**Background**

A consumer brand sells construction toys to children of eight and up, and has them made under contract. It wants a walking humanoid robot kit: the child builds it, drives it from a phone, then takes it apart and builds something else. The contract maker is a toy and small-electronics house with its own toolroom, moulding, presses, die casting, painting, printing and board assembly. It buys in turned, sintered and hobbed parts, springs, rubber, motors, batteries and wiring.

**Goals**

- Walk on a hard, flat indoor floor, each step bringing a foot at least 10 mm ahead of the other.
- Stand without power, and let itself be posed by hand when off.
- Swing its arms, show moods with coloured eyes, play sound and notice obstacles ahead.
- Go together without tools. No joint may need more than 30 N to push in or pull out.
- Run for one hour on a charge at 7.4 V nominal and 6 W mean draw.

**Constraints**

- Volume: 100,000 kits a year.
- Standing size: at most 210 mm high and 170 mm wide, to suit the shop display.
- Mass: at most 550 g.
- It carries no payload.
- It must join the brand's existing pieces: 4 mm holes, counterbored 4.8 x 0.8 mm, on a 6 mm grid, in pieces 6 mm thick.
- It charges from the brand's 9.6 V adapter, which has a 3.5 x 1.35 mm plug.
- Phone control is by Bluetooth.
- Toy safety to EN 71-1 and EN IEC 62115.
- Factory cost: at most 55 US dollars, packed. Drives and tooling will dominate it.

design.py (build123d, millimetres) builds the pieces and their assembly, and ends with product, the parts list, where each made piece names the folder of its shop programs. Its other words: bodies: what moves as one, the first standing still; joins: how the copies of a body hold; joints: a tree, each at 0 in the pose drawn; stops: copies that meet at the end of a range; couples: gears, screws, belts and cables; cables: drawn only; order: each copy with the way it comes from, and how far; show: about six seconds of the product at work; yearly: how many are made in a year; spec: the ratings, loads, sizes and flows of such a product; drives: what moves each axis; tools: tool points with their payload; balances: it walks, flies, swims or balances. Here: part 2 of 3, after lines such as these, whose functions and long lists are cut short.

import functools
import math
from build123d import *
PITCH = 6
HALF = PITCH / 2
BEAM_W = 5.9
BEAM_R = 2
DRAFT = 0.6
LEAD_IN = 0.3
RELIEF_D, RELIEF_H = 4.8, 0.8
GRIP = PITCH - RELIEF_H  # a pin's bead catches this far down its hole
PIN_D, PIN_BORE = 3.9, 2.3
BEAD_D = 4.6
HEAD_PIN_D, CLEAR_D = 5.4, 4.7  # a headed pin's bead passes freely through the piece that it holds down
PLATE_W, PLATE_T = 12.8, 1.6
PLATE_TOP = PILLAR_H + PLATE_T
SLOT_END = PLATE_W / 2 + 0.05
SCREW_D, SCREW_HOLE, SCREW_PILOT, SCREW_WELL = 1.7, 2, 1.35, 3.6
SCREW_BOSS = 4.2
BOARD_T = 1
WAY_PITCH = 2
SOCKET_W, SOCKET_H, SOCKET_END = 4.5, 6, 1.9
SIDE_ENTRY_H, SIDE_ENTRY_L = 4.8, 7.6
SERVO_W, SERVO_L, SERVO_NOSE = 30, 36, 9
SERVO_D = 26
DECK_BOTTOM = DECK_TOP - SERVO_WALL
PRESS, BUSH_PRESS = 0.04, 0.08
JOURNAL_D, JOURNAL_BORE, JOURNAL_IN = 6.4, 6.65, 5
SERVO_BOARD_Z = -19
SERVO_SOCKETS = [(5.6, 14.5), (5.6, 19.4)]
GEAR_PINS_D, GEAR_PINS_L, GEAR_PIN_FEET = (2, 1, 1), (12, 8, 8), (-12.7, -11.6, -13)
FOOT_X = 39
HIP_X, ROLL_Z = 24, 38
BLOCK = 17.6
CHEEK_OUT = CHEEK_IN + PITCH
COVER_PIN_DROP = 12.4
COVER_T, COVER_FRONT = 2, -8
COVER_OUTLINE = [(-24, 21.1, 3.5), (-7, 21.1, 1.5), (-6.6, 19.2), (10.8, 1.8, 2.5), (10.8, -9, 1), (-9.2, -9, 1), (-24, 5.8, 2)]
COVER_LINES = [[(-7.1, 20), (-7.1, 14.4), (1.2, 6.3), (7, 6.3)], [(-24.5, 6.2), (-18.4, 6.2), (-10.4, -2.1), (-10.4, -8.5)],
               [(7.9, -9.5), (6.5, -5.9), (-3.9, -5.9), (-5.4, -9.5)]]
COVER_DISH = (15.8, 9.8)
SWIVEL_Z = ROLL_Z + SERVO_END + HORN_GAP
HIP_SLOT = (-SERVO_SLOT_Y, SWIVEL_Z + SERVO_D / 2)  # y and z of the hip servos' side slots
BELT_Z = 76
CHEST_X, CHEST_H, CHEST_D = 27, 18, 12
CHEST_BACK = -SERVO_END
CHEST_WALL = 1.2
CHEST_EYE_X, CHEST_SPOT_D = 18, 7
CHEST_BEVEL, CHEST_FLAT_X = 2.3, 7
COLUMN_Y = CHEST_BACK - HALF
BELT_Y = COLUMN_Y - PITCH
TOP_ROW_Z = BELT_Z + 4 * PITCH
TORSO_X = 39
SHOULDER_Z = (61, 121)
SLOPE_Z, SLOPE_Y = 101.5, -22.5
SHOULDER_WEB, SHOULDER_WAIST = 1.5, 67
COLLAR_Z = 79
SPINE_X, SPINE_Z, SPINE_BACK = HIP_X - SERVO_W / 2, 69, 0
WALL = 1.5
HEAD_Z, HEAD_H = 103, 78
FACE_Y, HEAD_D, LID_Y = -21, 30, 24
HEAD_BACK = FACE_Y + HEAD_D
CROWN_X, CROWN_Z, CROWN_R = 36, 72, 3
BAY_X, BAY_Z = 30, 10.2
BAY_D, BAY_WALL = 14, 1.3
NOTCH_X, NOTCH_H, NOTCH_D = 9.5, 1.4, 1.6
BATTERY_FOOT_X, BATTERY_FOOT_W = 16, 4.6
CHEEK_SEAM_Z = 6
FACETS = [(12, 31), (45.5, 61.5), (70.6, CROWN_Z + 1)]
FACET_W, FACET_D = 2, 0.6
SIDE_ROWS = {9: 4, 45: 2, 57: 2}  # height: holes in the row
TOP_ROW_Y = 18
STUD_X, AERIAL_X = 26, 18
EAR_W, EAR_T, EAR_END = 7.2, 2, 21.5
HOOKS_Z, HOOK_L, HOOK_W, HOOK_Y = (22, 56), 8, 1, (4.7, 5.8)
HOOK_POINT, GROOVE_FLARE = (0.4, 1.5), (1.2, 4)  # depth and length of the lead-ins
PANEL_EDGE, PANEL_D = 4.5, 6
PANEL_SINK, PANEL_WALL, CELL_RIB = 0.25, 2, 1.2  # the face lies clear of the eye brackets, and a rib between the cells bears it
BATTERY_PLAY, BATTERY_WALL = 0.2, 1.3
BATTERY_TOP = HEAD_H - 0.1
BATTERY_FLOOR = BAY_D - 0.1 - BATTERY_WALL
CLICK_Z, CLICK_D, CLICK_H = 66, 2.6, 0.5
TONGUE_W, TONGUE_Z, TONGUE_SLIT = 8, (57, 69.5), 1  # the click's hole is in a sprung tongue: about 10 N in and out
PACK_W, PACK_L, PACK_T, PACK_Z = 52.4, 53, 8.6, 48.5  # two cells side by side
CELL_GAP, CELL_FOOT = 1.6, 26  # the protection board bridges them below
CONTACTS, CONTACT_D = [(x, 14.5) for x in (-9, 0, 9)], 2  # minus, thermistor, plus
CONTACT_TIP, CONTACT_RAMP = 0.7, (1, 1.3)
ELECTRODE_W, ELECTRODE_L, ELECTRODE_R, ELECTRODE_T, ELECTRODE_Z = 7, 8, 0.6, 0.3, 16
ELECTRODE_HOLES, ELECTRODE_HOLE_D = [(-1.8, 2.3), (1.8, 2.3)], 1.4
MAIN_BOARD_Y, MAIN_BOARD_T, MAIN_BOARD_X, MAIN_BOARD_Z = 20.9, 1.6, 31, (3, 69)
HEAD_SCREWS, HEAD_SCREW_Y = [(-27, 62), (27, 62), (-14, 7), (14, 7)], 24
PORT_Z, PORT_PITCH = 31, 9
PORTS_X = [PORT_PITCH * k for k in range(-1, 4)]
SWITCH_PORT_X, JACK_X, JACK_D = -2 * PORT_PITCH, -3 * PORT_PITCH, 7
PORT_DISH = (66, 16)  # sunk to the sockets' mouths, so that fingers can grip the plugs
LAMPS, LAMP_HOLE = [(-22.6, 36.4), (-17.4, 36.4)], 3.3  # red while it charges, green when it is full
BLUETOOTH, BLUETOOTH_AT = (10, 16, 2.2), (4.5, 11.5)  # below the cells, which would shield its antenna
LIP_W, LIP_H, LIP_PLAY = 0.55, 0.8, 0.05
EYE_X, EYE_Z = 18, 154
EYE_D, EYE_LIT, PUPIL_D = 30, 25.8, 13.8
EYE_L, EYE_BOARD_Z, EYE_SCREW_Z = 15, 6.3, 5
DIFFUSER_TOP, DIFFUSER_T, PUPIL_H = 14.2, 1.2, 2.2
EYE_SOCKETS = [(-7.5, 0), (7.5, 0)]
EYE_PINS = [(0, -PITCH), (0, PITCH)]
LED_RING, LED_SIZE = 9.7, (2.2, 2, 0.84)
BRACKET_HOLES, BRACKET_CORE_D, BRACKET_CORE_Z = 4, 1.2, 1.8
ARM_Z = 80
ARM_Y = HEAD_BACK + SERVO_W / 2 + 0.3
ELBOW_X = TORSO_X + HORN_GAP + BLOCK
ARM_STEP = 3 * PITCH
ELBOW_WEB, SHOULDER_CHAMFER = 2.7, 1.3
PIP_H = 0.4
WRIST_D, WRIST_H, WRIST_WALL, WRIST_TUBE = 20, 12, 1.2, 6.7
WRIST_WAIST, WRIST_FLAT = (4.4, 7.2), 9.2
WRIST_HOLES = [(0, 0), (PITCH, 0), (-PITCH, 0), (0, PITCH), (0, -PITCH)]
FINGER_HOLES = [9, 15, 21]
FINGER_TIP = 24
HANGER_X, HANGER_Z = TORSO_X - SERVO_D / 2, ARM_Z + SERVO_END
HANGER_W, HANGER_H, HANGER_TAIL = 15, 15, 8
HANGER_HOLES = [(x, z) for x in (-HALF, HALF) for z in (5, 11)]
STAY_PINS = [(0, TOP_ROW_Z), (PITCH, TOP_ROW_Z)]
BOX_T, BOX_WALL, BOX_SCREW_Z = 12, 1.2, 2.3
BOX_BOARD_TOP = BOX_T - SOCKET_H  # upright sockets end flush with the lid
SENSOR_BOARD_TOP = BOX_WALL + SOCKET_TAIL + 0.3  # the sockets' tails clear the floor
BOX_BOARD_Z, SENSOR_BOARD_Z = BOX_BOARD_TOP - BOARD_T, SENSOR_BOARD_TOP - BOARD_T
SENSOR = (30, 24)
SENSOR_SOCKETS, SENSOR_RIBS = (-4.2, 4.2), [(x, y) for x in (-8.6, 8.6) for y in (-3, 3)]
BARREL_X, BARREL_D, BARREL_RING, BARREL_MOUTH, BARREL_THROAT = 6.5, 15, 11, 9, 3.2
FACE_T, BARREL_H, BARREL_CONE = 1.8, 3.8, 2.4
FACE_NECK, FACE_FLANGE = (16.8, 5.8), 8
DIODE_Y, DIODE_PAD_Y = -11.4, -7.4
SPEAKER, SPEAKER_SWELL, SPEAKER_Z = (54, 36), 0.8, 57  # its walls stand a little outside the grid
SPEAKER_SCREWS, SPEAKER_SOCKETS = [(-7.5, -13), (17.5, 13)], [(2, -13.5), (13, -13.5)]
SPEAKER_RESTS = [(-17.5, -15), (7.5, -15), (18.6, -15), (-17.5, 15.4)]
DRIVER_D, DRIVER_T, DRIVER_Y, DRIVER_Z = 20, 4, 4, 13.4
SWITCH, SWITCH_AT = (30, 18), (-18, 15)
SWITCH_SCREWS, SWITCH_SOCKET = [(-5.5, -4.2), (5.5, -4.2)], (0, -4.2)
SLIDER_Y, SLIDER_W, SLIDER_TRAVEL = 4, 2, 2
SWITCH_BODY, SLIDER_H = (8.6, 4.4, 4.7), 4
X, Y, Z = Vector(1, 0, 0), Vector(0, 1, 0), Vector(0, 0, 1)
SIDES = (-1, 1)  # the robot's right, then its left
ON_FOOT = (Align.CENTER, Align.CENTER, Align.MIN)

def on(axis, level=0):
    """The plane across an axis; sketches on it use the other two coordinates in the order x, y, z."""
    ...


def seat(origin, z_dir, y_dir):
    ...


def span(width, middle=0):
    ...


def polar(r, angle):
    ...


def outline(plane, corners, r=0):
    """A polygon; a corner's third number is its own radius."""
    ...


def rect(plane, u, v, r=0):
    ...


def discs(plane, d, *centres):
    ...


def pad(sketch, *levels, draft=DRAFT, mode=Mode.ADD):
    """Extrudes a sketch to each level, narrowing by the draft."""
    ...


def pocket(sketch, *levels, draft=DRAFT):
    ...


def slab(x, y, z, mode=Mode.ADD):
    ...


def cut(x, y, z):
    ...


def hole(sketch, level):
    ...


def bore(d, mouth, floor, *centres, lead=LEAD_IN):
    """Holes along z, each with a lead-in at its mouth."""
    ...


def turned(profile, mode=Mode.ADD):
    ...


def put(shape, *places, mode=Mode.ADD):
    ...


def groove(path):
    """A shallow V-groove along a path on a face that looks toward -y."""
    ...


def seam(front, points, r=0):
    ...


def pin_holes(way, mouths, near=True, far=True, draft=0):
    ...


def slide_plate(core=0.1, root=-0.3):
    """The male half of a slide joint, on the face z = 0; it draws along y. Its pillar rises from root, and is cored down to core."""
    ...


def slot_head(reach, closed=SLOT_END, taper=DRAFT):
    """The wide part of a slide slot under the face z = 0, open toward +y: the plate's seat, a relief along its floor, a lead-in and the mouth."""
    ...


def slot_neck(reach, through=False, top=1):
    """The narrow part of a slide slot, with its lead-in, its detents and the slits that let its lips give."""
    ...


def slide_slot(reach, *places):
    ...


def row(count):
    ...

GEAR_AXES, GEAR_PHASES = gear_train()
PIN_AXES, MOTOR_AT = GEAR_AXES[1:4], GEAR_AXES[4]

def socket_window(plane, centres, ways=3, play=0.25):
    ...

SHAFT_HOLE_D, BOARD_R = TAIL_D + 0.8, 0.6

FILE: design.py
def make_left_leg_cover():
    """The origin lies between its two pin holes, on the face that meets the link."""
    back, top = COVER_FRONT + COVER_T, max(c[1] for c in COVER_OUTLINE)
    length, width = COVER_DISH
    with BuildPart() as cover:
        pad(outline(on("y", back), COVER_OUTLINE), COVER_FRONT, draft=2)
        with BuildSketch(on("x")):  # the upper end curves back
            with BuildLine():
                curve = on("x") * TangentArc((COVER_FRONT, top - 7), (COVER_FRONT + 1.1, top + 0.5), tangent=(0, 1)).edge()
                Polyline((COVER_FRONT + 1.1, top + 0.5), (COVER_FRONT - 1, top + 0.5), (COVER_FRONT - 1, top - 7), (COVER_FRONT, top - 7))
            make_face()
        extrude(amount=SERVO_W, both=True, mode=Mode.SUBTRACT)
        pad(rect(on("y", back), span(length), span(width), width / 2 - 0.1), back + 1.6, draft=45)
        pad(rect(on("y", back), span(PITCH + 6.3), span(6.3), 3.1), 0)
        pocket(rect(on("y", COVER_FRONT), span(length), span(width), width / 2 - 0.1), -PITCH, draft=45)
        pin_holes(-Y, [(x, 0, 0) for x in row(2)], draft=DRAFT)
        for points in COVER_LINES:
            seam(COVER_FRONT, points)
        groove(Wire([curve.moved(Location((COVER_LINES[0][0][0], 0, 0)))]))
    return cover.part


def make_right_leg_cover():
    with BuildPart() as cover:
        add(make_left_leg_cover())
        mirror(about=Plane.YZ, mode=Mode.REPLACE)
    return cover.part


# ---- Torso

CHEST_END_HOLES = [(-HALF, HALF), (-HALF, HALF + PITCH)]
CHEST_END_CORES, CHEST_CORE_D, CHEST_CORE_L = [(-8, 4), (-7.8, 8.6), (-3.9, 13.6)], 2.8, 4
CHEST_BELT_HOLES = [(x, BELT_Y - CHEST_BACK) for x in row(3)]
CHEST_EYES = [(s * CHEST_EYE_X, CHEST_H - HALF) for s in SIDES]


def chest_profile(level, inset=0, bevel=0):
    r, low, centre = CHEST_D - inset, inset, CHEST_H - CHEST_D
    with BuildSketch(on("x", level)) as sketch:
        with BuildLine():
            RadiusArc((-r, centre), (0, centre + r), r)
            Polyline((0, centre + r), (0, low), *([(bevel - r, low + 0.1), (-r, low + bevel)] if bevel else [(-r, low)]), (-r, centre))
        make_face()
    return sketch.sketch


def make_chest_panel():
    """The upper panel as it stands: its back is y = 0, and it sits on the belt at z = 0."""
    end = CHEST_X
    with BuildPart() as room:
        pad(chest_profile(-end, CHEST_WALL, CHEST_BEVEL - 0.6), end, draft=0)
        pad(rect(on("y", 1), span(2 * (end - GRIP) + 0.25), (-1, CHEST_H)), -CHEST_D, mode=Mode.INTERSECT)
        pocket(rect(on("y", -CHEST_D), span(3 * PITCH), (-1, GRIP)), -PITCH)
        pocket(discs(on("y", -CHEST_D), CHEST_SPOT_D + 2.2, *CHEST_EYES), CHEST_WALL - PITCH)
        slab(span(3 * PITCH), (1 - CHEST_D, -PITCH), (GRIP, PITCH + 0.1))
        for s in SIDES:  # room for the lowest pin's bead
            pad(rect(on("y"), (s * (end - GRIP - 2), s * (end - GRIP + 0.1)), (-1, HALF)), -PITCH)
    with BuildPart() as panel:
        pad(chest_profile(-end), end, draft=0)
        add(room.part, mode=Mode.SUBTRACT)
        for s in SIDES:
            with BuildPart(mode=Mode.SUBTRACT):
                pad(outline(on("x"), [(-CHEST_D, 0), (CHEST_BEVEL - CHEST_D, 0), (-CHEST_D, CHEST_BEVEL)]), s * end, draft=0)
                pocket(outline(on("y"), [(0, 0), (s * (CHEST_FLAT_X + CHEST_BEVEL), 0), (s * (CHEST_FLAT_X - 1), CHEST_BEVEL + 1), (0, CHEST_BEVEL + 1)]), -CHEST_D, draft=0)
        pocket(discs(on("y", -PITCH), CHEST_SPOT_D, *CHEST_EYES), -CHEST_D, draft=-DRAFT)
        pad(discs(on("y", -PITCH), BEAM_W, *CHEST_EYES), 0)
        pin_holes(Y, [(x, -PITCH, z) for x, z in CHEST_EYES], draft=DRAFT)
        pin_holes(Z, [(x, y, 0) for x, y in CHEST_BELT_HOLES], far=False)
        for s in SIDES:
            pin_holes(X * -s, [(s * end, y, z) for y, z in CHEST_END_HOLES], far=False)
            hole(discs(on("x", s * end), CHEST_CORE_D, *CHEST_END_CORES), s * (end - CHEST_CORE_L))
    return panel.part


COLUMN_FRONT = COLUMN_Y - BEAM_W / 2
SLOPE_HOLES = [(COLUMN_Y + PITCH, TOP_ROW_Z + PITCH * k) for k in (1, 2)]
PLATE_CORES, PLATE_CORE_D = [(-28.4, 104.8), (-20.6, 109), (3, 115)], 1.8


def about(origin, points):
    return [(p[0] - origin[0], p[1] - origin[1], *p[2:]) for p in points]


def make_collar_plate():
    """The origin is the middle of its hole in the chest's top row."""
    origin, back, top = (COLUMN_Y, TOP_ROW_Z), FACE_Y - 0.05, SHOULDER_Z[1]
    column_back, low = COLUMN_Y + BEAM_W / 2, COLLAR_Z + 0.05
    edge = [(COLUMN_FRONT, low, BEAM_R), (column_back, low, BEAM_R), (column_back, TOP_ROW_Z - 8, 1), (back, TOP_ROW_Z - 2, BEAM_R),
            (back, top, 0.4), (SLOPE_Y, top, 0.4), (COLUMN_FRONT, SLOPE_Z, BEAM_R)]
    holes = [(COLUMN_Y, TOP_ROW_Z - PITCH * k) for k in range(4)] + [(COLUMN_Y + PITCH, TOP_ROW_Z)] + SLOPE_HOLES
    with BuildPart() as plate:
        pad(outline(on("x"), about(origin, edge)), -HALF, HALF)
        pin_holes(X, [(-HALF, y, z) for y, z in about(origin, holes)])
        hole(discs(on("x", -HALF), PLATE_CORE_D, *about(origin, PLATE_CORES[:1])), HALF)
    return plate.part


HEAD_PIN_Z = HEAD_Z + min(SIDE_ROWS)
HEAD_PINS_Y = [FACE_Y + HALF, FACE_Y + HALF + 3 * PITCH]
SHOULDER_PLATE = seat((0, 0, 0), -X, Z)


def make_left_shoulder_plate():
    """The origin is the foot of its slide plate, which carries the hip servo."""
    low, top = SHOULDER_Z
    front, back = COLUMN_Y + HALF, HEAD_BACK - PITCH
    lane, band = span(2 * PITCH, HIP_SLOT[0]), HEAD_PIN_Z - HALF
    stay = [(back, TOP_ROW_Z - HALF), (back - PITCH, TOP_ROW_Z - HALF), (back - PITCH, TOP_ROW_Z + HALF), (back, TOP_ROW_Z + HALF)]
    edge = [(COLUMN_FRONT, low, 2.5), (-19, low, 2.5), (-13, SHOULDER_WAIST, 2), (HEAD_BACK, SHOULDER_WAIST, HALF), (HEAD_BACK, top, HALF),
            (SLOPE_Y, top, 1), (COLUMN_FRONT, SLOPE_Z, BEAM_R)]
    panel = [(front, low + WALL), (-19.7, low + WALL), (-13.7, SHOULDER_WAIST + WALL), (back, SHOULDER_WAIST + WALL), *stay, (back, band), (lane[1], band),
             (lane[1], top - WALL), (lane[0], top - WALL), (lane[0], band), (FACE_Y, band), (FACE_Y, band - PITCH), (front, band - PITCH)]
    holes = [(COLUMN_Y, TOP_ROW_Z - PITCH * k) for k in range(7)] + SLOPE_HOLES + [(PITCH, HEAD_PIN_Z + PITCH * k) for k in range(-7, 2)]
    holes += [(y, HEAD_PIN_Z + PITCH * k) for y in HEAD_PINS_Y for k in (0, 1)] + STAY_PINS[:1]
    with BuildPart() as plate:
        pad(outline(on("x", HALF), about(HIP_SLOT, edge)), 0, PITCH)
        pocket(outline(on("x", PITCH), about(HIP_SLOT, panel), 1), SHOULDER_WEB, draft=1)
        pin_holes(X, [(0, y, z) for y, z in about(HIP_SLOT, holes)])
        hole(discs(on("x"), PLATE_CORE_D, *about(HIP_SLOT, PLATE_CORES)), PITCH)
        put(slide_plate(), SHOULDER_PLATE)
    return plate.part


def make_right_shoulder_plate():
    with BuildPart() as plate:
        add(make_left_shoulder_plate())
        mirror(about=Plane.YZ, mode=Mode.REPLACE)
    return plate.part


SPINE_FRONT, SPINE_ROW = FACE_Y - HIP_SLOT[0], TOP_ROW_Z - HIP_SLOT[1]
SPINE_ROOF = SPINE_ROW - HALF


def make_spine():
    """The origin lies between its two slide plates"""
    low, back = SPINE_Z - HIP_SLOT[1], SPINE_BACK - HIP_SLOT[0]
    with BuildPart() as spine:
        pad(rect(on("y"), span(2 * SPINE_X), (low, SPINE_ROW + HALF), BEAM_R), SPINE_FRONT, back)
        pocket(rect(on("y", back), span(2 * (SPINE_X - WALL)), (low + WALL, SPINE_ROOF - WALL - 0.2), 0.6), SPINE_FRONT + WALL)
        pocket(rect(on("y", SPINE_FRONT + PITCH), span(4 * SPINE_X), (SPINE_ROOF, SPINE_ROW + PITCH)), back, draft=-DRAFT)
        pin_holes(Y, [(x, SPINE_FRONT, SPINE_ROW) for x in row(3)], draft=DRAFT)
        put(slide_plate(), *[seat((s * SPINE_X, 0, 0), X * s, Y) for s in SIDES])
    return spine.part


HANGER_FRONT = HEAD_BACK - ARM_Y


def make_servo_hanger():
    """Pinned to the head's back, it holds the arm servo by its end slot"""
    with BuildPart() as hanger:
        pad(rect(on("y"), span(HANGER_W), (0, HANGER_H), 1), HANGER_FRONT, HANGER_TAIL)
        pocket(rect(on("y", HANGER_TAIL), span(HANGER_W - 2.6), (1.3, HANGER_H - 1.3), 0.6), HANGER_FRONT + GRIP)
        pin_holes(Y, [(x, HANGER_FRONT, z) for x, z in HANGER_HOLES], far=False, draft=DRAFT)
        hole(discs(on("y", HANGER_FRONT), 1.8, (0, sum(z for _, z in HANGER_HOLES) / 4)), HANGER_FRONT + PITCH)
        put(slide_plate(), seat((0, 0, 0), -Z, Y))
    return hanger.part


def make_axle_hanger():
    """The arm axle runs in it at the origin"""
    first, second = about((ARM_Y, ARM_Z), STAY_PINS)
    front, (low, top) = first[0] - BEAM_W / 2, span(BEAM_W, first[1])
    edge = [(front, low, BEAM_R), (second[0] + 0.8, low, 1), (-5, -1), (-5, -5, 3.5), (5, -5, 4.5), (5, 5, 3), (second[0] + 4.3, top, 2), (front, top, BEAM_R)]
    with BuildPart() as hanger:
        pad(outline(on("x"), edge), -HALF, HALF)
        pin_holes(X, [(-HALF, y, z) for y, z in (first, second)])
        hole(discs(on("x", -HALF), JOURNAL_BORE), HALF)
        pocket(discs(on("x", -HALF), JOURNAL_BORE + 2 * LEAD_IN), LEAD_IN - HALF, draft=45)
        pocket(outline(on("x"), [(-13.5, 14.5), (-4.7, 1.9), (-2.3, 4.7), (2, 5.4), (-12, 18.6)], 0.7), -HALF, HALF, draft=-DRAFT)
    return hanger.part


# ---- Head

def head_outline(level, inset=0):
    side, crown, top = TORSO_X - inset, CROWN_X - inset, HEAD_H - inset
    half = [(side, inset, 0.6), (side, CROWN_Z - inset, 0.3), (crown, CROWN_Z - inset, 0.3), (crown, top, CROWN_R - inset)]
    return outline(on("y", level), half + [(-x, z, r) for x, z, r in half[::-1]])


SIDE_HOLES = [(HALF + PITCH * k, z) for z, count in SIDE_ROWS.items() for k in range(count)]
STEP_Z = HEAD_H - EAR_T


def hook_windows():
    """The bay is open behind each hook, whose upper end is pointed."""
    depth, length = HOOK_POINT
    with BuildPart() as windows:
        for s in SIDES:
            for z in HOOKS_Z:
                top = z + HOOK_L / 2
                pad(outline(on("x", s * (BAY_X - HOOK_W)), [(HOOK_Y[1], top - length), (HOOK_Y[1], top), (HOOK_Y[1] - depth, top)]), s * (BAY_X + 0.5), draft=0)
                pad(rect(on("y", HOOK_Y[1]), (s * (BAY_X - HOOK_W), s * (BAY_X + BAY_WALL + 0.2)), span(HOOK_L, z)), BAY_D + WALL, draft=-3)
    return windows.part


def make_controller_shell():
    bay_back = BAY_D + WALL
    with BuildPart() as shell:
        pad(head_outline(LID_Y), 0)
        pad(head_outline(LID_Y, WALL - LIP_W), LID_Y + LIP_H, draft=0)
        hole(head_outline(LID_Y, WALL), LID_Y + LIP_H)
        pocket(head_outline(LID_Y, WALL), WALL)
        # battery bay, with its hooks and the tongue that the battery clicks into
        pad(rect(on("y", 1), span(2 * (BAY_X + BAY_WALL)), (BAY_Z - BAY_WALL, HEAD_H - 0.7)), bay_back)
        pocket(rect(on("y"), span(2 * BAY_X), (BAY_Z, HEAD_H + 1)), BAY_D)
        for s in SIDES:
            for z in HOOKS_Z:
                (front, rear), (low, top), (depth, length) = HOOK_Y, span(HOOK_L, z), HOOK_POINT
                hook = [(front, low), (rear, low), (rear, top), (front + depth, top), (front, top - length)]
                pad(outline(on("x", s * (BAY_X - HOOK_W)), hook), s * (BAY_X + 0.5), draft=0)
        add(hook_windows(), mode=Mode.SUBTRACT)
        with BuildSketch(on("y", BAY_D)) as slit:
            add(rect(Plane.XY, span(TONGUE_W + 2 * TONGUE_SLIT), (TONGUE_Z[0], TONGUE_Z[1] + TONGUE_SLIT), 0.4))
            add(rect(Plane.XY, span(TONGUE_W), (TONGUE_Z[0] - 1, TONGUE_Z[1]), 0.4), mode=Mode.SUBTRACT)
        hole(slit.sketch, bay_back)
        pocket(rect(on("y", BAY_D - 0.1), span(CLICK_D + 0.8), (TONGUE_Z[1] + TONGUE_SLIT / 2, HEAD_H + 1)), BAY_D + CLICK_H)
        hole(discs(on("y", BAY_D), CLICK_D + 0.2, (0, CLICK_Z)), bay_back)
        hole(discs(on("y", BAY_D), CONTACT_D + 0.6, *CONTACTS), bay_back)
        # pin holes in the sides and the top
        for s in SIDES:
            for z, count in SIDE_ROWS.items():
                pad(rect(on("y", 1), (s * (TORSO_X - GRIP), s * (TORSO_X - 0.7)), span(PITCH, z)), count * PITCH)
                cut((s * (TORSO_X - GRIP), s * (TORSO_X - PITCH - 1)), (1, WALL + 0.5), span(RELIEF_D + 0.2, z))
            pin_holes(X * -s, [(s * TORSO_X, y, z) for y, z in SIDE_HOLES], far=False)
            pad(rect(on("y", BAY_D), span(EAR_W + 2.6, s * STUD_X), (STEP_Z - GRIP, HEAD_H - 0.7)), EAR_END + 1.5)
            cut(span(EAR_W + 0.4, s * STUD_X), (BAY_D - 1, EAR_END + 0.2), (STEP_Z, HEAD_H))
        pad(rect(on("y", BAY_D), (AERIAL_X - HALF, STUD_X - HALF), (HEAD_H - GRIP, HEAD_H - 0.7)), TOP_ROW_Y + HALF)
        cut(span(EAR_W + 0.4, STUD_X), (BAY_D - 1, EAR_END + 0.2), (STEP_Z, HEAD_H))
        pin_holes(-Z, [(s * STUD_X, TOP_ROW_Y, STEP_Z) for s in SIDES] + [(AERIAL_X, TOP_ROW_Y, HEAD_H)], far=False)
        # bosses for board and lid
        pad(discs(on("y", bay_back), SCREW_BOSS + 0.2, *HEAD_SCREWS), MAIN_BOARD_Y)
        pad(discs(on("y", 1), SCREW_BOSS + 0.4, *HEAD_SCREWS[2:]), bay_back)
        hole(discs(on("y", MAIN_BOARD_Y), SCREW_PILOT, *HEAD_SCREWS), bay_back - 0.2)
        # finger notch, seams and facets of the face
        pad(rect(on("y", 1), span(2 * NOTCH_X + 2), (BAY_Z - NOTCH_H - 1, BAY_Z - 0.5)), NOTCH_D + 1.2)
        pocket(rect(on("y"), span(2 * NOTCH_X), span(2 * NOTCH_H, BAY_Z), 0.6), NOTCH_D, draft=10)
        for s in SIDES:
            seam(0, [(s * BAY_X, BAY_Z + 0.5), (s * BAY_X, CHEEK_SEAM_Z), (s * (TORSO_X + 1), CHEEK_SEAM_Z)], CROWN_R)
            seam(0, [(s * (BAY_X - 1), CROWN_Z + 0.6), (s * (CROWN_X + 1), CROWN_Z + 0.6)])
            for facet in FACETS:
                pocket(outline(on("z", facet[0]), [(s * (TORSO_X - FACET_W), 0), (s * TORSO_X, 0), (s * TORSO_X, FACET_D)]), facet[1], draft=0)
    return shell.part


SWITCH_PINS = [(SWITCH_AT[0] + s * (SWITCH[0] / 2 - HALF), SWITCH_AT[1]) for s in SIDES]
SPEAKER_PINS = [(s * (SPEAKER[0] / 2 - HALF), SPEAKER_Z - PITCH + s * HALF) for s in SIDES]
HANGER_PINS = [(HANGER_X + x, HANGER_Z - HEAD_Z + z) for x, z in HANGER_HOLES]
LID_HOLES = SWITCH_PINS + SPEAKER_PINS + HANGER_PINS
PORT_MOUTH = MAIN_BOARD_Y + MAIN_BOARD_T + SOCKET_H


def make_controller_lid():
    """The controller's back"""
    inside = HEAD_D - WALL
    with BuildPart() as lid:
        pad(head_outline(LID_Y), HEAD_D)
        pocket(head_outline(LID_Y, WALL), inside)
        hole(head_outline(LID_Y, WALL - LIP_W - LIP_PLAY), LID_Y + LIP_H + 0.1)
        for centre in LID_HOLES:
            pad(discs(on("y", inside), PITCH + 0.4, centre), HEAD_D - GRIP)
        pin_holes(-Y, [(x, HEAD_D, z) for x, z in LID_HOLES], far=False, draft=DRAFT)
        pad(discs(on("y", inside), SCREW_WELL + 2.4, *HEAD_SCREWS), MAIN_BOARD_Y + MAIN_BOARD_T)
        pocket(discs(on("y", HEAD_SCREW_Y), SCREW_WELL, *HEAD_SCREWS), HEAD_D, draft=-DRAFT)
        hole(discs(on("y", MAIN_BOARD_Y), SCREW_HOLE, *HEAD_SCREWS), HEAD_SCREW_Y)
        width, height = PORT_DISH
        pad(rect(on("y", inside), span(width + 2), span(height + 2, PORT_Z), HALF), PORT_MOUTH - WALL, draft=30)
        pocket(rect(on("y", HEAD_D), span(width), span(height, PORT_Z), 2.4), PORT_MOUTH, draft=30)
        hole(socket_window(on("y", LID_Y), [(x, PORT_Z) for x in (SWITCH_PORT_X + 1, *PORTS_X)], play=0.4), HEAD_D)
        hole(discs(on("y", LID_Y), JACK_D + 0.6, (JACK_X, PORT_Z)), HEAD_D)
        hole(discs(on("y", LID_Y), LAMP_HOLE, *LAMPS), HEAD_D)
    return lid.part


def battery_outline(level, inset=0, sides=0):
    return rect(on("y", level), span(2 * (BAY_X - BATTERY_PLAY - inset - sides)), (BAY_Z + BATTERY_PLAY + inset, BATTERY_TOP - inset), 0.4)


GROOVE_D = HOOK_W + 0.05
PANEL_INSIDE = PANEL_SINK + PANEL_WALL
KEY_X = 25.8


def cell_rib(level):
    """Each half of the case has half of it, and the weld joins them."""
    pad(rect(on("y", level), span(CELL_RIB), (CELL_FOOT + 0.5, BATTERY_TOP - 1)), PANEL_D)


def make_battery_panel():
    """The face. A groove between it and the battery back runs on the hooks of the bay."""
    with BuildPart() as panel:
        pad(battery_outline(PANEL_EDGE), PANEL_SINK)
        for s in SIDES:  # two feet stand on the bay's floor
            pad(rect(on("y", PANEL_EDGE), span(BATTERY_FOOT_W, s * BATTERY_FOOT_X), (BAY_Z + 0.05, BAY_Z + 1)), PANEL_SINK)
        pad(battery_outline(PANEL_EDGE, sides=GROOVE_D), PANEL_D)
        pocket(battery_outline(PANEL_D, BATTERY_WALL, GROOVE_D), PANEL_INSIDE)
        cell_rib(PANEL_INSIDE)
        with BuildSketch(on("y", PANEL_D)) as keys:  # four corner keys enter the battery back
            add(battery_outline(0, BATTERY_WALL + LIP_PLAY, GROOVE_D).rotate(Axis.X, -90))
            add(rect(Plane.XY, span(2 * KEY_X), (0, HEAD_H)), mode=Mode.SUBTRACT)
            add(rect(Plane.XY, span(2 * BAY_X), (BAY_Z + HALF, HEAD_H - HALF)), mode=Mode.SUBTRACT)
        pad(keys.sketch, PANEL_D + LIP_H)
        pad(keys.sketch, PANEL_INSIDE, draft=-3)
        pad(discs(on("y", PANEL_INSIDE), 2.2, *CONTACTS), BATTERY_FLOOR - ELECTRODE_T)  # three posts back the electrodes
        pocket(rect(on("y"), span(2 * NOTCH_X), span(2 * NOTCH_H, BAY_Z), 0.6), NOTCH_D, draft=10)
    return panel.part


ELECTRODE_PEGS = [(x + u, ELECTRODE_Z + v) for x, _ in CONTACTS for u, v in ELECTRODE_HOLES]
CONTACT_GROOVE = CONTACT_D + 1


def groove_flares():
    """The mouths of the two grooves open toward the hooks."""
    (depth, length), low = GROOVE_FLARE, BAY_Z + BATTERY_PLAY
    with BuildPart() as flares:
        for s in SIDES:
            pad(outline(on("x", s * (BAY_X - BATTERY_PLAY - GROOVE_D)), [(PANEL_D, low), (PANEL_D + depth, low), (PANEL_D, low + length)]), s * BAY_X, draft=0)
    return flares.part


def make_battery_back():
    """Its two ears lie on the controller's step, where the studs lock them"""
    back, low, (rise, run) = BATTERY_FLOOR + BATTERY_WALL, BAY_Z + BATTERY_PLAY, CONTACT_RAMP
    with BuildPart() as shell:
        pad(battery_outline(PANEL_D), back)
        pocket(battery_outline(PANEL_D, BATTERY_WALL, GROOVE_D), BATTERY_FLOOR)
        cell_rib(BATTERY_FLOOR)
        add(groove_flares(), mode=Mode.SUBTRACT)
        for s in SIDES:
            pad(rect(on("y", back - 0.5), span(EAR_W, s * STUD_X), (STEP_Z, HEAD_H - 0.2)), EAR_END)
        hole(discs(on("z", STEP_Z), CLEAR_D, *[(s * STUD_X, TOP_ROW_Y) for s in SIDES]), HEAD_H)
        pad(discs(on("y", back), CLICK_D, (0, CLICK_Z)), back + CLICK_H, draft=50)
        for x, z in CONTACTS:
            pad(rect(on("y", BATTERY_FLOOR), span(CONTACT_GROOVE + 2, x), (low + 1, ELECTRODE_Z - ELECTRODE_L / 2 - 0.05)), PANEL_D + 1, draft=0)
            cut(span(CONTACT_GROOVE, x), (BATTERY_FLOOR, back), (BAY_Z, z + CONTACT_GROOVE / 2))
            ramp = [(BATTERY_FLOOR - rise, low - 0.1), (BATTERY_FLOOR - rise, low), (BATTERY_FLOOR, low + run), (BATTERY_FLOOR, low - 0.1)]
            hole(outline(on("x", x - CONTACT_GROOVE / 2), ramp), x + CONTACT_GROOVE / 2)  # it presses the contact pin in as the battery slides home
        pad(rect(on("y", BATTERY_FLOOR), span(PACK_W / 2), span(1.2, PACK_Z - PACK_L / 2 - 1)), PANEL_D + 2)  # shields the cells from the electrodes
        pad(discs(on("y", BATTERY_FLOOR), ELECTRODE_HOLE_D + PRESS, *ELECTRODE_PEGS), BATTERY_FLOOR - 1, draft=0)
    return shell.part


def make_electrode():
    with BuildPart() as plate:
        pad(rect(on("z"), span(ELECTRODE_W), span(ELECTRODE_L), ELECTRODE_R), ELECTRODE_T, draft=0)
        hole(discs(on("z"), ELECTRODE_HOLE_D, *ELECTRODE_HOLES), ELECTRODE_T)
    return plate.part


def make_cell_pack():
    with BuildPart() as pack:
        pad(rect(on("z", PACK_Z - PACK_L / 2), span(PACK_W), (BATTERY_FLOOR - PACK_T, BATTERY_FLOOR), 2), PACK_Z + PACK_L / 2, draft=0)
        cut(span(CELL_GAP), (0, BAY_D), (CELL_FOOT, HEAD_H))
    return pack.part


def make_contact_pin():
    """Drawn pressed in by 0.7 of its 1.4 mm; it stands on the board at z = 0."""
    r, length = CONTACT_D / 2, MAIN_BOARD_Y - BATTERY_FLOOR
    with BuildPart() as pin:
        turned([(0, 0), (r + 0.5, 0), (r + 0.5, 0.6), (r, 0.6), (r, length - 2), (CONTACT_TIP, length - 2), (CONTACT_TIP, length - CONTACT_TIP),
                (0, length - CONTACT_TIP)])
        with Locations((0, 0, length - CONTACT_TIP)):
            Sphere(CONTACT_TIP)
    return pin.part


def make_charging_socket():
    height = HEAD_D - MAIN_BOARD_Y - MAIN_BOARD_T
    with BuildPart() as jack:
        Cylinder(JACK_D / 2, height, align=ON_FOOT)
        hole(discs(on("z", 1), 3.9), height)
        pad(discs(on("z", 1), 1.3), height - 1, draft=0)
    return jack.part


def plain_board(u, v, thickness, screws):
    with BuildPart() as board:
        pad(rect(on("z"), u, v, BOARD_R), thickness, draft=0)
        if screws:
            hole(discs(on("z"), SCREW_HOLE, *screws), thickness)
    return board.part


def make_main_board():
    """Its parts face the lid, so its x runs against the head's."""
    return plain_board(span(2 * MAIN_BOARD_X), MAIN_BOARD_Z, MAIN_BOARD_T, [(-x, z) for x, z in HEAD_SCREWS])


def make_bluetooth_module():
    width, length, height = BLUETOOTH
    with BuildPart() as module:
        slab(span(width), span(length), (0, height))
    return module.part


# ---- Eyes

BRACKET_FRONT = [-HALF - PITCH * k for k in range(BRACKET_HOLES)]
BRACKET_SIDE = [HALF, HALF + PITCH]
BRACKET_CORES = [(x - HALF, s * BRACKET_CORE_Z) for x in BRACKET_FRONT[:-1] for s in SIDES]

def make_eye_bracket():
    """The origin is its inner corner, which lies on the head's front edge."""
    end, tail = -BRACKET_HOLES * PITCH, 2 * PITCH
    edge = [(end, -PITCH, 1), (PITCH, -PITCH, 2.5), (PITCH, tail, 1), (0, tail), (0, 0), (end, 0)]
    with BuildPart() as bracket:
        pad(outline(on("z"), edge), -BEAM_W / 2, BEAM_W / 2, draft=0)
        pin_holes(Y, [(x, -PITCH, 0) for x in BRACKET_FRONT], far=False)
        pin_holes(-X, [(PITCH, y, 0) for y in BRACKET_SIDE], far=False)
        for x in BRACKET_FRONT:
            cut(span(RELIEF_D, x), (-RELIEF_H, 0), span(PITCH))
        for y in BRACKET_SIDE:
            cut((0, RELIEF_H), span(RELIEF_D, y), span(PITCH))
        hole(discs(on("y", -PITCH), BRACKET_CORE_D, *BRACKET_CORES), -HALF)
        for s in SIDES:
            pocket(outline(on("z", s * BEAM_W / 2), [(0.6, -4.8), (4.8, -4.8, 1.4), (4.8, -0.6), (0.6, -0.6)], 0.4), s * 0.7)
    return bracket.part


EYE_FLOOR = 1.4
EYE_RIM_Z = EYE_L - 0.6


def make_eye_shell():
    with BuildPart() as shell:
        pad(discs(on("z", EYE_RIM_Z), EYE_D), 0)
        turned([(0, EYE_RIM_Z), (EYE_D / 2, EYE_RIM_Z), (EYE_D / 2 - 0.15, EYE_L - 0.2), (EYE_D / 2 - 0.6, EYE_L), (0, EYE_L)])
        pocket(discs(on("z", EYE_L), EYE_LIT + 0.3), EYE_FLOOR)
        pad(discs(on("z", EYE_FLOOR), PITCH + 0.2, *EYE_PINS), GRIP)
        pad(discs(on("z", EYE_FLOOR), PITCH), EYE_BOARD_Z)
        with BuildSketch(on("z", EYE_FLOOR)) as ribs:  # under the board's rim
            with PolarLocations(EYE_LIT / 2 - 0.3, 4, 45):
                Rectangle(2.4, 1.2)
        pad(ribs.sketch, EYE_BOARD_Z)
        pin_holes(Z, [(x, y, 0) for x, y in EYE_PINS], far=False, draft=DRAFT)
        pocket(discs(on("z", EYE_SCREW_Z), SCREW_WELL), 0, draft=-DRAFT)
        hole(discs(on("z"), SCREW_HOLE), EYE_BOARD_Z)
        hole(discs(on("z", GRIP), RELIEF_D, *EYE_PINS), EYE_BOARD_Z)
        for centre in EYE_SOCKETS:
            hole(socket_window(on("z"), [centre]), EYE_FLOOR)
    return shell.part


EYE_BOARD_D, EYE_BOARD_TOP = EYE_LIT - 0.4, EYE_BOARD_Z + BOARD_T
EYE_LAMPS = [Location((*polar(LED_RING, 22.5 + 45 * k), EYE_BOARD_TOP), 22.5 + 45 * k) for k in range(8)]  # they pass the sockets' tails


def make_eye_board():
    with BuildPart() as board:
        Cylinder(EYE_BOARD_D / 2, BOARD_T, align=ON_FOOT)
        hole(discs(on("z"), SCREW_HOLE), BOARD_T)
    return board.part


def make_eye_lamp():
    length, width, height = LED_SIZE
    with BuildPart() as lamp:
        slab(span(length), span(width), (0, height))
    return lamp.part


def make_diffuser():
    with BuildPart() as diffuser:
        pad(discs(on("z", EYE_BOARD_TOP), EYE_LIT - 0.1), DIFFUSER_TOP)
        pocket(discs(on("z", EYE_BOARD_TOP), EYE_LIT - 0.1 - 2 * DIFFUSER_T), DIFFUSER_TOP - DIFFUSER_T)
        hole(discs(on("z"), SCREW_BOSS + 0.15), DIFFUSER_TOP)
    return diffuser.part


def make_pupil():
    r = PUPIL_D / 2
    with BuildPart() as pupil:
        with BuildSketch(Plane.XZ):
            with BuildLine():
                TangentArc((0, DIFFUSER_TOP + PUPIL_H), (r, DIFFUSER_TOP + 1), tangent=(1, 0))
                Polyline((r, DIFFUSER_TOP + 1), (r, DIFFUSER_TOP), (0, DIFFUSER_TOP), (0, DIFFUSER_TOP + PUPIL_H))
            make_face()
        revolve(axis=Axis.Z)
        pad(discs(on("z", DIFFUSER_TOP), SCREW_BOSS), EYE_BOARD_TOP + 0.2)
        hole(discs(on("z"), SCREW_PILOT), DIFFUSER_TOP)
    return pupil.part


# ---- Arms: each block lies along its own z, and its slots open toward its +y

BLOCK_SLOT = seat((0, 0, 0), -Z, Y)
SHOULDER_SLOTS = [BLOCK_SLOT, seat((0, 0, BLOCK), Z, Y)]
BLOCK_CORE, BLOCK_REACH = PLATE_TOP + WALL, BLOCK / 2 + 0.5


def pips(*levels):
    """Small stops on a block's open face."""
    for z in levels:
        for s in SIDES:
            pad(rect(on("y", BLOCK / 2 - 0.4), span(0.7, s * (BLOCK / 2 - WALL + 0.25)), span(1, z)), BLOCK / 2 + PIP_H, draft=10)


SHOULDER_PARTING = BLOCK / 2 - SHOULDER_CHAMFER


def make_shoulder_block():
    b, c = BLOCK / 2, SHOULDER_CHAMFER
    lean = (BLOCK - 2 * c) * math.tan(math.radians(DRAFT))
    half = [(b - lean - c, -b), (b - lean, c - b), (b, b - c), (b - 0.7, b)]
    with BuildPart() as block:
        pad(outline(on("z"), half + [(-x, y) for x, y in half[::-1]]), BLOCK, draft=0)
        slide_slot(BLOCK_REACH, *SHOULDER_SLOTS)
        pocket(rect(on("y", b), span(PLATE_W + 0.4), (BLOCK_CORE, BLOCK - BLOCK_CORE), 0.6), WALL - b)
        pips(BLOCK / 2, BLOCK - 0.8)
    return block.part


ELBOW_PLATES = [seat((0, 0, 0), X, Y), seat((-ARM_STEP / 2, 0, ARM_STEP / 2), Z, Y)]


def make_elbow():
    """The arm axis is x; the forearm stands on its top."""
    b, top = BLOCK / 2, ARM_STEP / 2
    edge = [(0, -top, 0.6), (0, top, 1.6), (-ARM_STEP, top, 0.6), (-ARM_STEP, 0, 0.6), (-ELBOW_WEB, 0), (-ELBOW_WEB, -top, 0.6)]
    with BuildPart() as elbow:
        pad(outline(on("y"), edge), -b, b)
        with BuildPart(mode=Mode.INTERSECT):
            pad(outline(on("z", -BLOCK), [(1, -b), (1, b), (-ARM_STEP, b, 3), (-ARM_STEP, -b, 3)]), BLOCK, draft=0)
        pocket(rect(on("z", -0.2), (WALL - ARM_STEP, -ELBOW_WEB - 0.1), span(BLOCK - 2 * WALL), 1.8), top - WALL)
        put(slide_plate(), *ELBOW_PLATES)
    return elbow.part


def make_forearm():
    b = BLOCK / 2
    with BuildPart() as block:
        pad(rect(on("y"), span(BLOCK), (0, ARM_STEP), 0.8), -b, b)
        with BuildPart(mode=Mode.INTERSECT):
            pad(outline(on("z", -1), [(-b, b), (-b, -b, 2.6), (b, -b, 2.6), (b, b)]), 2 * ARM_STEP, draft=0)
        slide_slot(BLOCK_REACH, BLOCK_SLOT)
        pocket(rect(on("y", b), span(BLOCK - 2 * WALL - 1), (BLOCK_CORE, ARM_STEP - WALL), 0.6), WALL - b)
        put(slide_plate(), (0, 0, ARM_STEP))
        pips(1, ARM_STEP / 2, ARM_STEP - 1)
    return block.part


WRIST_ROOF = WRIST_H - GRIP


@functools.cache
def wrist_tunnel():
    """The slot's head, and above it the room for the pins' beads, between two ribs."""
    reach, closed = WRIST_D / 2 + 0.5, -SLOT_END
    with BuildPart() as tunnel:
        put(slot_head(reach), BLOCK_SLOT)
        for x in ((-6.3, -3.95), (-2.4, 2.4), (3.95, 6.3)):
            pad(rect(on("y", closed), x, (PLATE_TOP - 0.5, WRIST_ROOF - 0.1)), reach, draft=-DRAFT)
        for s in SIDES:
            pad(rect(on("y", -HALF), (s * 3.95, s * 8), (WRIST_ROOF - 1, WRIST_ROOF - 0.1)), reach, draft=-DRAFT)
    return tunnel.part


def make_wrist():
    with BuildPart() as wrist:
        pad(discs(on("z", WRIST_WAIST[0]), WRIST_D), 0, WRIST_H, draft=1)
        pocket(discs(on("z", WRIST_H), WRIST_D - 2 * WRIST_WALL), WRIST_H - HALF, draft=1)
        for centre in WRIST_HOLES:
            pad(discs(on("z", WRIST_H - HALF), WRIST_TUBE, centre), WRIST_H, draft=1)
        for s in SIDES:
            cut((s * WRIST_FLAT, s * WRIST_D), span(WRIST_D), WRIST_WAIST)
        add(wrist_tunnel(), mode=Mode.SUBTRACT)
        put(slot_neck(WRIST_D / 2), BLOCK_SLOT, mode=Mode.SUBTRACT)
        pin_holes(-Z, [(x, y, WRIST_H) for x, y in WRIST_HOLES], far=False, draft=DRAFT)
    return wrist.part


HAND_HOLES = [0, PITCH]
FINGER_X = (-HALF - PITCH, -HALF)


def make_hand():
    """It stands on the wrist's middle; the finger rises along z."""
    outer, inner = FINGER_X
    w, end = BEAM_W / 2, HALF + PITCH
    with BuildPart() as hand:
        pad(outline(on("y"), [(outer, 0, 2.8), (end, 0), (end, PITCH), (inner, PITCH), (inner, FINGER_TIP), (outer, FINGER_TIP)]), -w, w, draft=0)
        fillet(hand.edges().filter_by(Axis.X).group_by(Axis.Z)[-1], 2.2)
        fillet(hand.edges().filter_by(Axis.Z).group_by(Axis.X)[-1], BEAM_R)
        pin_holes(Z, [(x, 0, 0) for x in HAND_HOLES], far=False)
        pin_holes(X, [(outer, 0, z) for z in FINGER_HOLES], far=False)
        for x in HAND_HOLES:
            cut(span(RELIEF_D, x), span(PITCH), (GRIP, PITCH))
        for z in FINGER_HOLES:
            cut((inner - RELIEF_H, inner), span(PITCH), span(RELIEF_D, z))
        for s in SIDES:
            pocket(outline(on("y", s * w), [(outer + 1.2, 1.2, 1.7), (inner - 0.5, 1.2), (inner - 0.5, PITCH - 0.5), (outer + 1.2, PITCH - 0.5)], 0.3), s * 0.7)
    return hand.part


# ---- Sensor, speaker and switch: two shells round a board, with a row of pin holes at each end

def box_room(size, level):
    return rect(on("z", level), span(size[0] - 2 * PITCH), span(size[1] - 2 * BOX_WALL), 0.6)


def box_keys(size, play, mode):
    """Four keys between the pin holes set the shells to each other."""
    for sx in SIDES:
        for sy in SIDES:
            key = rect(on("z", PITCH), span(2 + 2 * play, sx * (size[0] / 2 - PITCH)), span(1.4 + 2 * play, sy * (size[1] / 2 - PITCH)))
            pad(key, PITCH + LIP_H + 2 * play, draft=3, mode=mode)


def box_holes(size):
    return [(s * (size[0] / 2 - HALF), y) for s in SIDES for y in row(size[1] // PITCH)]


def box_base(size, screws=(), swell=0):
    """Starts the shell that takes the pins."""
    pad(rect(on("z", PITCH), span(size[0] + swell), span(size[1] + swell), 1), 0)
    box_keys(size, 0, Mode.ADD)
    pocket(box_room(size, PITCH + LIP_H), BOX_WALL)
    pin_holes(Z, [(x, y, 0) for x, y in box_holes(size)], far=False, draft=DRAFT)
    for x, y in box_holes(size):  # the room for each pin's bead opens inward
        hole(discs(on("z", GRIP), BEAD_D + 0.04, (x, y)), PITCH)
        cut((x, x - math.copysign(HALF + 0.5, x)), span(PIN_D - 0.3, y), (GRIP, PITCH))
    if screws:
        pad(discs(on("z", BOX_WALL), SCREW_WELL + 2, *screws), BOX_BOARD_Z)
        hole(discs(on("z"), SCREW_WELL, *screws), BOX_SCREW_Z)
        hole(discs(on("z"), SCREW_HOLE, *screws), BOX_BOARD_Z)


def box_lid(size, screws=(), swell=0):
    """Starts the other shell."""
    pad(rect(on("z", PITCH), span(size[0] + swell), span(size[1] + swell), 1), BOX_T)
    pocket(box_room(size, PITCH), BOX_T - BOX_WALL)
    box_keys(size, LIP_PLAY, Mode.SUBTRACT)
    pin_holes(-Z, [(x, y, BOX_T) for x, y in box_holes(size)], near=False, far=False, draft=DRAFT)
    if screws:
        pad(discs(on("z", BOX_T - BOX_WALL), SCREW_BOSS, *screws), BOX_BOARD_TOP)
        hole(discs(on("z"), SCREW_PILOT, *screws), BOX_T - BOX_WALL)


def box_board_spans(size):
    return span(size[0] - 2 * PITCH - 0.5), span(size[1] - 2 * BOX_WALL - 0.5)


SENSOR_FRONT = -SENSOR[1] / 2
FLANGE_BACK = SENSOR_FRONT + 2 * BOX_WALL + 0.1
SENSOR_BOARD = (box_board_spans(SENSOR)[0], (FLANGE_BACK + 0.2, box_board_spans(SENSOR)[1][1]))
SENSOR_SOCKET_Y, SENSOR_SOCKET_Z = SENSOR[1] / 2 - SOCKET_H, SENSOR_BOARD_TOP + SIDE_ENTRY_H - SOCKET_W / 2


def sensor_windows():
    """Openings for the face and the sockets, half in each shell."""
    with BuildPart() as windows:
        pad(rect(on("y", SENSOR_FRONT), span(FACE_NECK[0] + 0.1), span(FACE_NECK[1] + 0.1, PITCH)), SENSOR_FRONT + BOX_WALL + 0.2, draft=0)
        pad(socket_window(on("y", -SENSOR_FRONT), [(x, SENSOR_SOCKET_Z - 0.15) for x in SENSOR_SOCKETS], play=0.3), -SENSOR_FRONT - BOX_WALL - 0.2, draft=0)
    return windows.part


def sensor_ribs(floor, level):
    """They pinch the board's edges."""
    for x, y in SENSOR_RIBS:
        pad(rect(on("z", floor), span(2, x), span(1.2, y)), level)


def make_sensor_base():
    with BuildPart() as shell:
        box_base(SENSOR)
        sensor_ribs(BOX_WALL, SENSOR_BOARD_Z)
        add(sensor_windows(), mode=Mode.SUBTRACT)
    return shell.part


def make_sensor_lid():
    with BuildPart() as shell:
        box_lid(SENSOR)
        sensor_ribs(BOX_T - BOX_WALL, SENSOR_BOARD_TOP)
        for s in SIDES:  # the ribs clear the base's walls
            pocket(rect(on("z", PITCH), (s * (SENSOR[0] / 2 - PITCH - 0.15), s * SENSOR[0]), span(SENSOR[1])), 0, draft=-DRAFT)
        add(sensor_windows(), mode=Mode.SUBTRACT)
    return shell.part


BARRELS = [(s * BARREL_X, 0) for s in SIDES]
FACE_GROOVE = -BOX_WALL - 0.1


def make_sensor_face():
    """Its back is z = 0; the shells close round its neck."""
    with BuildPart() as face:
        with BuildSketch():
            Rectangle(2 * BARREL_X, BOX_T)
            with Locations(*BARRELS):
                Circle(BARREL_D / 2)
        extrude(amount=FACE_T)
        pad(discs(on("z", FACE_T), BARREL_RING, *BARRELS), BARREL_H)
        slab(span(FACE_NECK[0]), span(FACE_NECK[1]), (FACE_GROOVE, 0))
        slab(span(FACE_NECK[0]), span(FACE_FLANGE), (SENSOR_FRONT - FLANGE_BACK, FACE_GROOVE))
        for x, y in BARRELS:
            with Locations((x, y, BARREL_H - BARREL_CONE)):
                Cone(BARREL_THROAT / 2, BARREL_MOUTH / 2, BARREL_CONE, align=ON_FOOT, mode=Mode.SUBTRACT)
        hole(discs(on("z", -HALF), BARREL_THROAT, *BARRELS), BARREL_H)
        pocket(rect(on("z", SENSOR_FRONT - FLANGE_BACK), span(FACE_NECK[0] + 1), span(4)), 0.2, draft=1)
    return face.part


def make_infrared_diode():
    """A 3 mm case along z, its flange under z = 0; its two leads are bent down to the board."""
    reach, drop = DIODE_PAD_Y - DIODE_Y, PITCH - SENSOR_BOARD_TOP
    with BuildPart() as diode:
        pad(discs(on("z"), 3.8), -1, draft=0)
        Cylinder(1.5, 1.8, align=ON_FOOT)
        with Locations((0, 0, 1.8)):
            Sphere(1.5)
        for x in span(WAY_PITCH):
            slab(span(0.5, x), span(0.5), (-reach, -1))
            slab(span(0.5, x), (-drop, 0.25), span(0.5, -reach))
    return diode.part


def make_sensor_board():
    return plain_board(*SENSOR_BOARD, BOARD_T, ())


def make_speaker_base():
    with BuildPart() as shell:
        box_base(SPEAKER, SPEAKER_SCREWS, SPEAKER_SWELL)
        pad(discs(on("z", BOX_WALL), 2, *SPEAKER_RESTS), BOX_BOARD_Z)
    return shell.part


def make_speaker_lid():
    inside = BOX_T - BOX_WALL
    with BuildPart() as shell:
        box_lid(SPEAKER, SPEAKER_SCREWS, SPEAKER_SWELL)
        pad(discs(on("z", inside), 2, *SPEAKER_RESTS[:3]), BOX_BOARD_TOP + 0.05)
        pad(discs(on("z", BOX_T), DRIVER_D + 0.2 + 2 * BOX_WALL, (0, DRIVER_Y)), DRIVER_Z + BOX_WALL, draft=3)
        bore(DRIVER_D + 0.2, inside, DRIVER_Z, (0, DRIVER_Y))
        with BuildSketch(on("z", DRIVER_Z)):  # grille
            with Locations((0, DRIVER_Y)):
                for r in (8, 4.5):
                    Circle(r)
                    Circle(r - 1.8, mode=Mode.SUBTRACT)
                Rectangle(DRIVER_D, 2, mode=Mode.SUBTRACT)
                Rectangle(2, DRIVER_D, mode=Mode.SUBTRACT)
        extrude(amount=BOX_WALL, mode=Mode.SUBTRACT)
        for centre in SPEAKER_SOCKETS:
            hole(socket_window(on("z", inside), [centre]), BOX_T)
    return shell.part


def make_speaker_driver():
    """Its front is z = 0."""
    r = DRIVER_D / 2
    with BuildPart() as driver:
        turned([(0, -1), (r - 5, -1.2), (r - 1.2, 0), (r, 0), (r, -1.8), (r - 4, -2.2), (r - 4, -DRIVER_T), (0, -DRIVER_T)])
    return driver.part


def make_speaker_board():
    return plain_board(*box_board_spans(SPEAKER), BOARD_T, SPEAKER_SCREWS)


def make_switch_base():
    with BuildPart() as shell:
        box_base(SWITCH, SWITCH_SCREWS)
        pad(discs(on("z", BOX_WALL), 2, *[(x, SLIDER_Y + 2) for x, _ in SWITCH_SCREWS]), BOX_BOARD_Z)
    return shell.part


def make_switch_lid():
    inside = BOX_T - BOX_WALL
    with BuildPart() as shell:
        box_lid(SWITCH, SWITCH_SCREWS)
        hole(socket_window(on("z", inside), [SWITCH_SOCKET], ways=2), BOX_T)
        hole(rect(on("z", inside), span(SLIDER_W + SLIDER_TRAVEL + 0.8), span(SLIDER_W + 0.8, SLIDER_Y), 0.4), BOX_T)
    return shell.part


def make_switch_board():
    return plain_board(*box_board_spans(SWITCH), BOARD_T, SWITCH_SCREWS)


def make_switch_body():
    length, width, height = SWITCH_BODY
    with BuildPart() as body:
        slab(span(length), span(width), (0, height))
        cut(span(2 * SLIDER_W + SLIDER_TRAVEL), span(width - 1), (1.5, height - 0.5))
        cut(span(SLIDER_W + SLIDER_TRAVEL + 0.4), span(SLIDER_W + 0.2), (1.5, height))
    return body.part


def make_switch_slider():
    length, width, height = SWITCH_BODY
    with BuildPart() as slider:
        slab(span(2 * SLIDER_W), span(width - 1.1), (1.5, height - 0.55))
        slab(span(SLIDER_W), span(SLIDER_W), (2, height + SLIDER_H))
    return slider.part


# ---- Where the pieces stand

def at(x, y, z):
    return Location((x, y, z))


def point(place, local=(0, 0, 0)):
    return (place * Location(local)).position


def way(place, local):
    return point(place, tuple(local)) - point(place)


FLIP = Location((0, 0, 0), (0, 180, 0))
HEAD = at(0, FACE_Y, HEAD_Z)
MAIN_BOARD = HEAD * seat((0, MAIN_BOARD_Y, 0), Y, Z)
EYES = [seat((s * EYE_X, FACE_Y - PITCH, EYE_Z), -Y, Z) for s in SIDES]
EYE_BRACKETS = [(s, EYE_Z + y) for s in SIDES for _, y in EYE_PINS]
SPEAKER_BOX = HEAD * seat((0, HEAD_D, SPEAKER_Z), Y, Z)
SWITCH_BOX = HEAD * seat((SWITCH_AT[0], HEAD_D, SWITCH_AT[1]), Y, Z)
CHESTS = [at(0, CHEST_BACK, BELT_Z) * turn * at(0, 0, 1.5 * PITCH) for turn in (Location(), FLIP)]
FEET = [at(s * FOOT_X, 0, 0) for s in SIDES]
COVERS = [at(s * FOOT_X, -CHEEK_OUT, ROLL_Z - COVER_PIN_DROP) for s in SIDES]
ELBOWS = [at(-ELBOW_X, ARM_Y, ARM_Z), seat((ELBOW_X, ARM_Y, ARM_Z), -Y, -Z)]
FOREARMS = [e * at(-ARM_STEP / 2, 0, ARM_STEP / 2) for e in ELBOWS]
WRISTS = [f * at(0, 0, ARM_STEP) * Rot(0, 0, turn) for f, turn in zip(FOREARMS, (180, 90))]
HANDS = [f * at(0, 0, ARM_STEP + WRIST_H) for f in FOREARMS]
SENSOR_BOX = HANDS[1] * seat((FINGER_X[1], BOX_T, PITCH + SENSOR[1] / 2), X, -Z)

SWIVEL_RANGE, ROLL_OUT, ROLL_IN, ARM_RANGE = 30, 25, 60, 118  # the controller's limits
ARM_DOWN = 12  # while the left leg rolls or swivels, the controller lowers the sensor no further, and it clears foot and cover

# Each servo: its joint, its place, the body of its case, the body of its output, and its range
SERVOS = [servo for s, side in zip(SIDES, ("right", "left")) for servo in (
    (f"{side} hip swivel", seat((s * HIP_X, 0, SWIVEL_Z), -Z, -Y), "torso", f"{side} hip", span(2 * SWIVEL_RANGE)),
    (f"{side} leg roll", seat((s * HIP_X, -SERVO_D / 2, ROLL_Z), -Y, Z), f"{side} hip", f"{side} leg", sorted((s * ROLL_OUT, -s * ROLL_IN))))]
SERVOS.append(("arm swing", seat((TORSO_X, ARM_Y, ARM_Z), X, Z), "torso", "arms", span(2 * ARM_RANGE)))
CASES = [servo[1] for servo in SERVOS]
TAILS = [case * at(0, 0, -SERVO_D) * FLIP for case in CASES]
GEARS = [Location((*axis, 0), phase) for axis, phase in zip(GEAR_AXES, GEAR_PHASES)]
GEAR_PINS = [at(*axis, foot) for axis, foot in zip(PIN_AXES, GEAR_PIN_FEET)]
MOTOR = at(*MOTOR_AT, DECK_BOTTOM)
SERVO_BOARD = at(0, 0, SERVO_BOARD_Z) * FLIP

# Each bus socket: its place and its board
SOCKETS = [(case * at(x, y, SERVO_BOARD_Z - BOARD_T) * FLIP, f"Servo board-{k}") for k, case in enumerate(CASES, 1) for x, y in SERVO_SOCKETS]
SOCKETS += [(MAIN_BOARD * at(-x, PORT_Z, MAIN_BOARD_T), "Main board-1") for x in PORTS_X]
SOCKETS += [(eye * at(x, y, EYE_BOARD_Z) * FLIP, f"Eye board-{k}") for k, eye in enumerate(EYES, 1) for x, y in EYE_SOCKETS]
SOCKETS += [(SPEAKER_BOX * at(x, y, BOX_BOARD_TOP), "Speaker board-1") for x, y in SPEAKER_SOCKETS]
SIDE_SOCKETS = [SENSOR_BOX * seat((x, SENSOR_SOCKET_Y, SENSOR_SOCKET_Z), Y, Z) for x in SENSOR_SOCKETS]
SWITCH_SOCKETS = [MAIN_BOARD * at(-SWITCH_PORT_X, PORT_Z, MAIN_BOARD_T), SWITCH_BOX * at(*SWITCH_SOCKET, BOX_BOARD_TOP)]


def sockets_on(board):
    return [f"Bus socket-{k}" for k, (_, owner) in enumerate(SOCKETS, 1) if owner == board]


def socket(board, index):
    name = sockets_on(board)[index]
    return name, SOCKETS[int(name.split("-")[1]) - 1][0]


def round_the_head(s):
    """An eye's lead passes between its two brackets."""
    x, y = s * (TORSO_X + 1.6), FACE_Y - 1.4
    return [("torso", (x, HEAD_BACK - 3, EYE_Z), (0, -1, 0), Z), ("torso", (x, y + 3.5, EYE_Z), (0, -1, 0), Z),
            ("torso", (x - s * 3.5, y, EYE_Z), (-s, 0, 0), Z), ("torso", (s * 31, y + 0.4, EYE_Z), (-s, 0, 0), Z)]
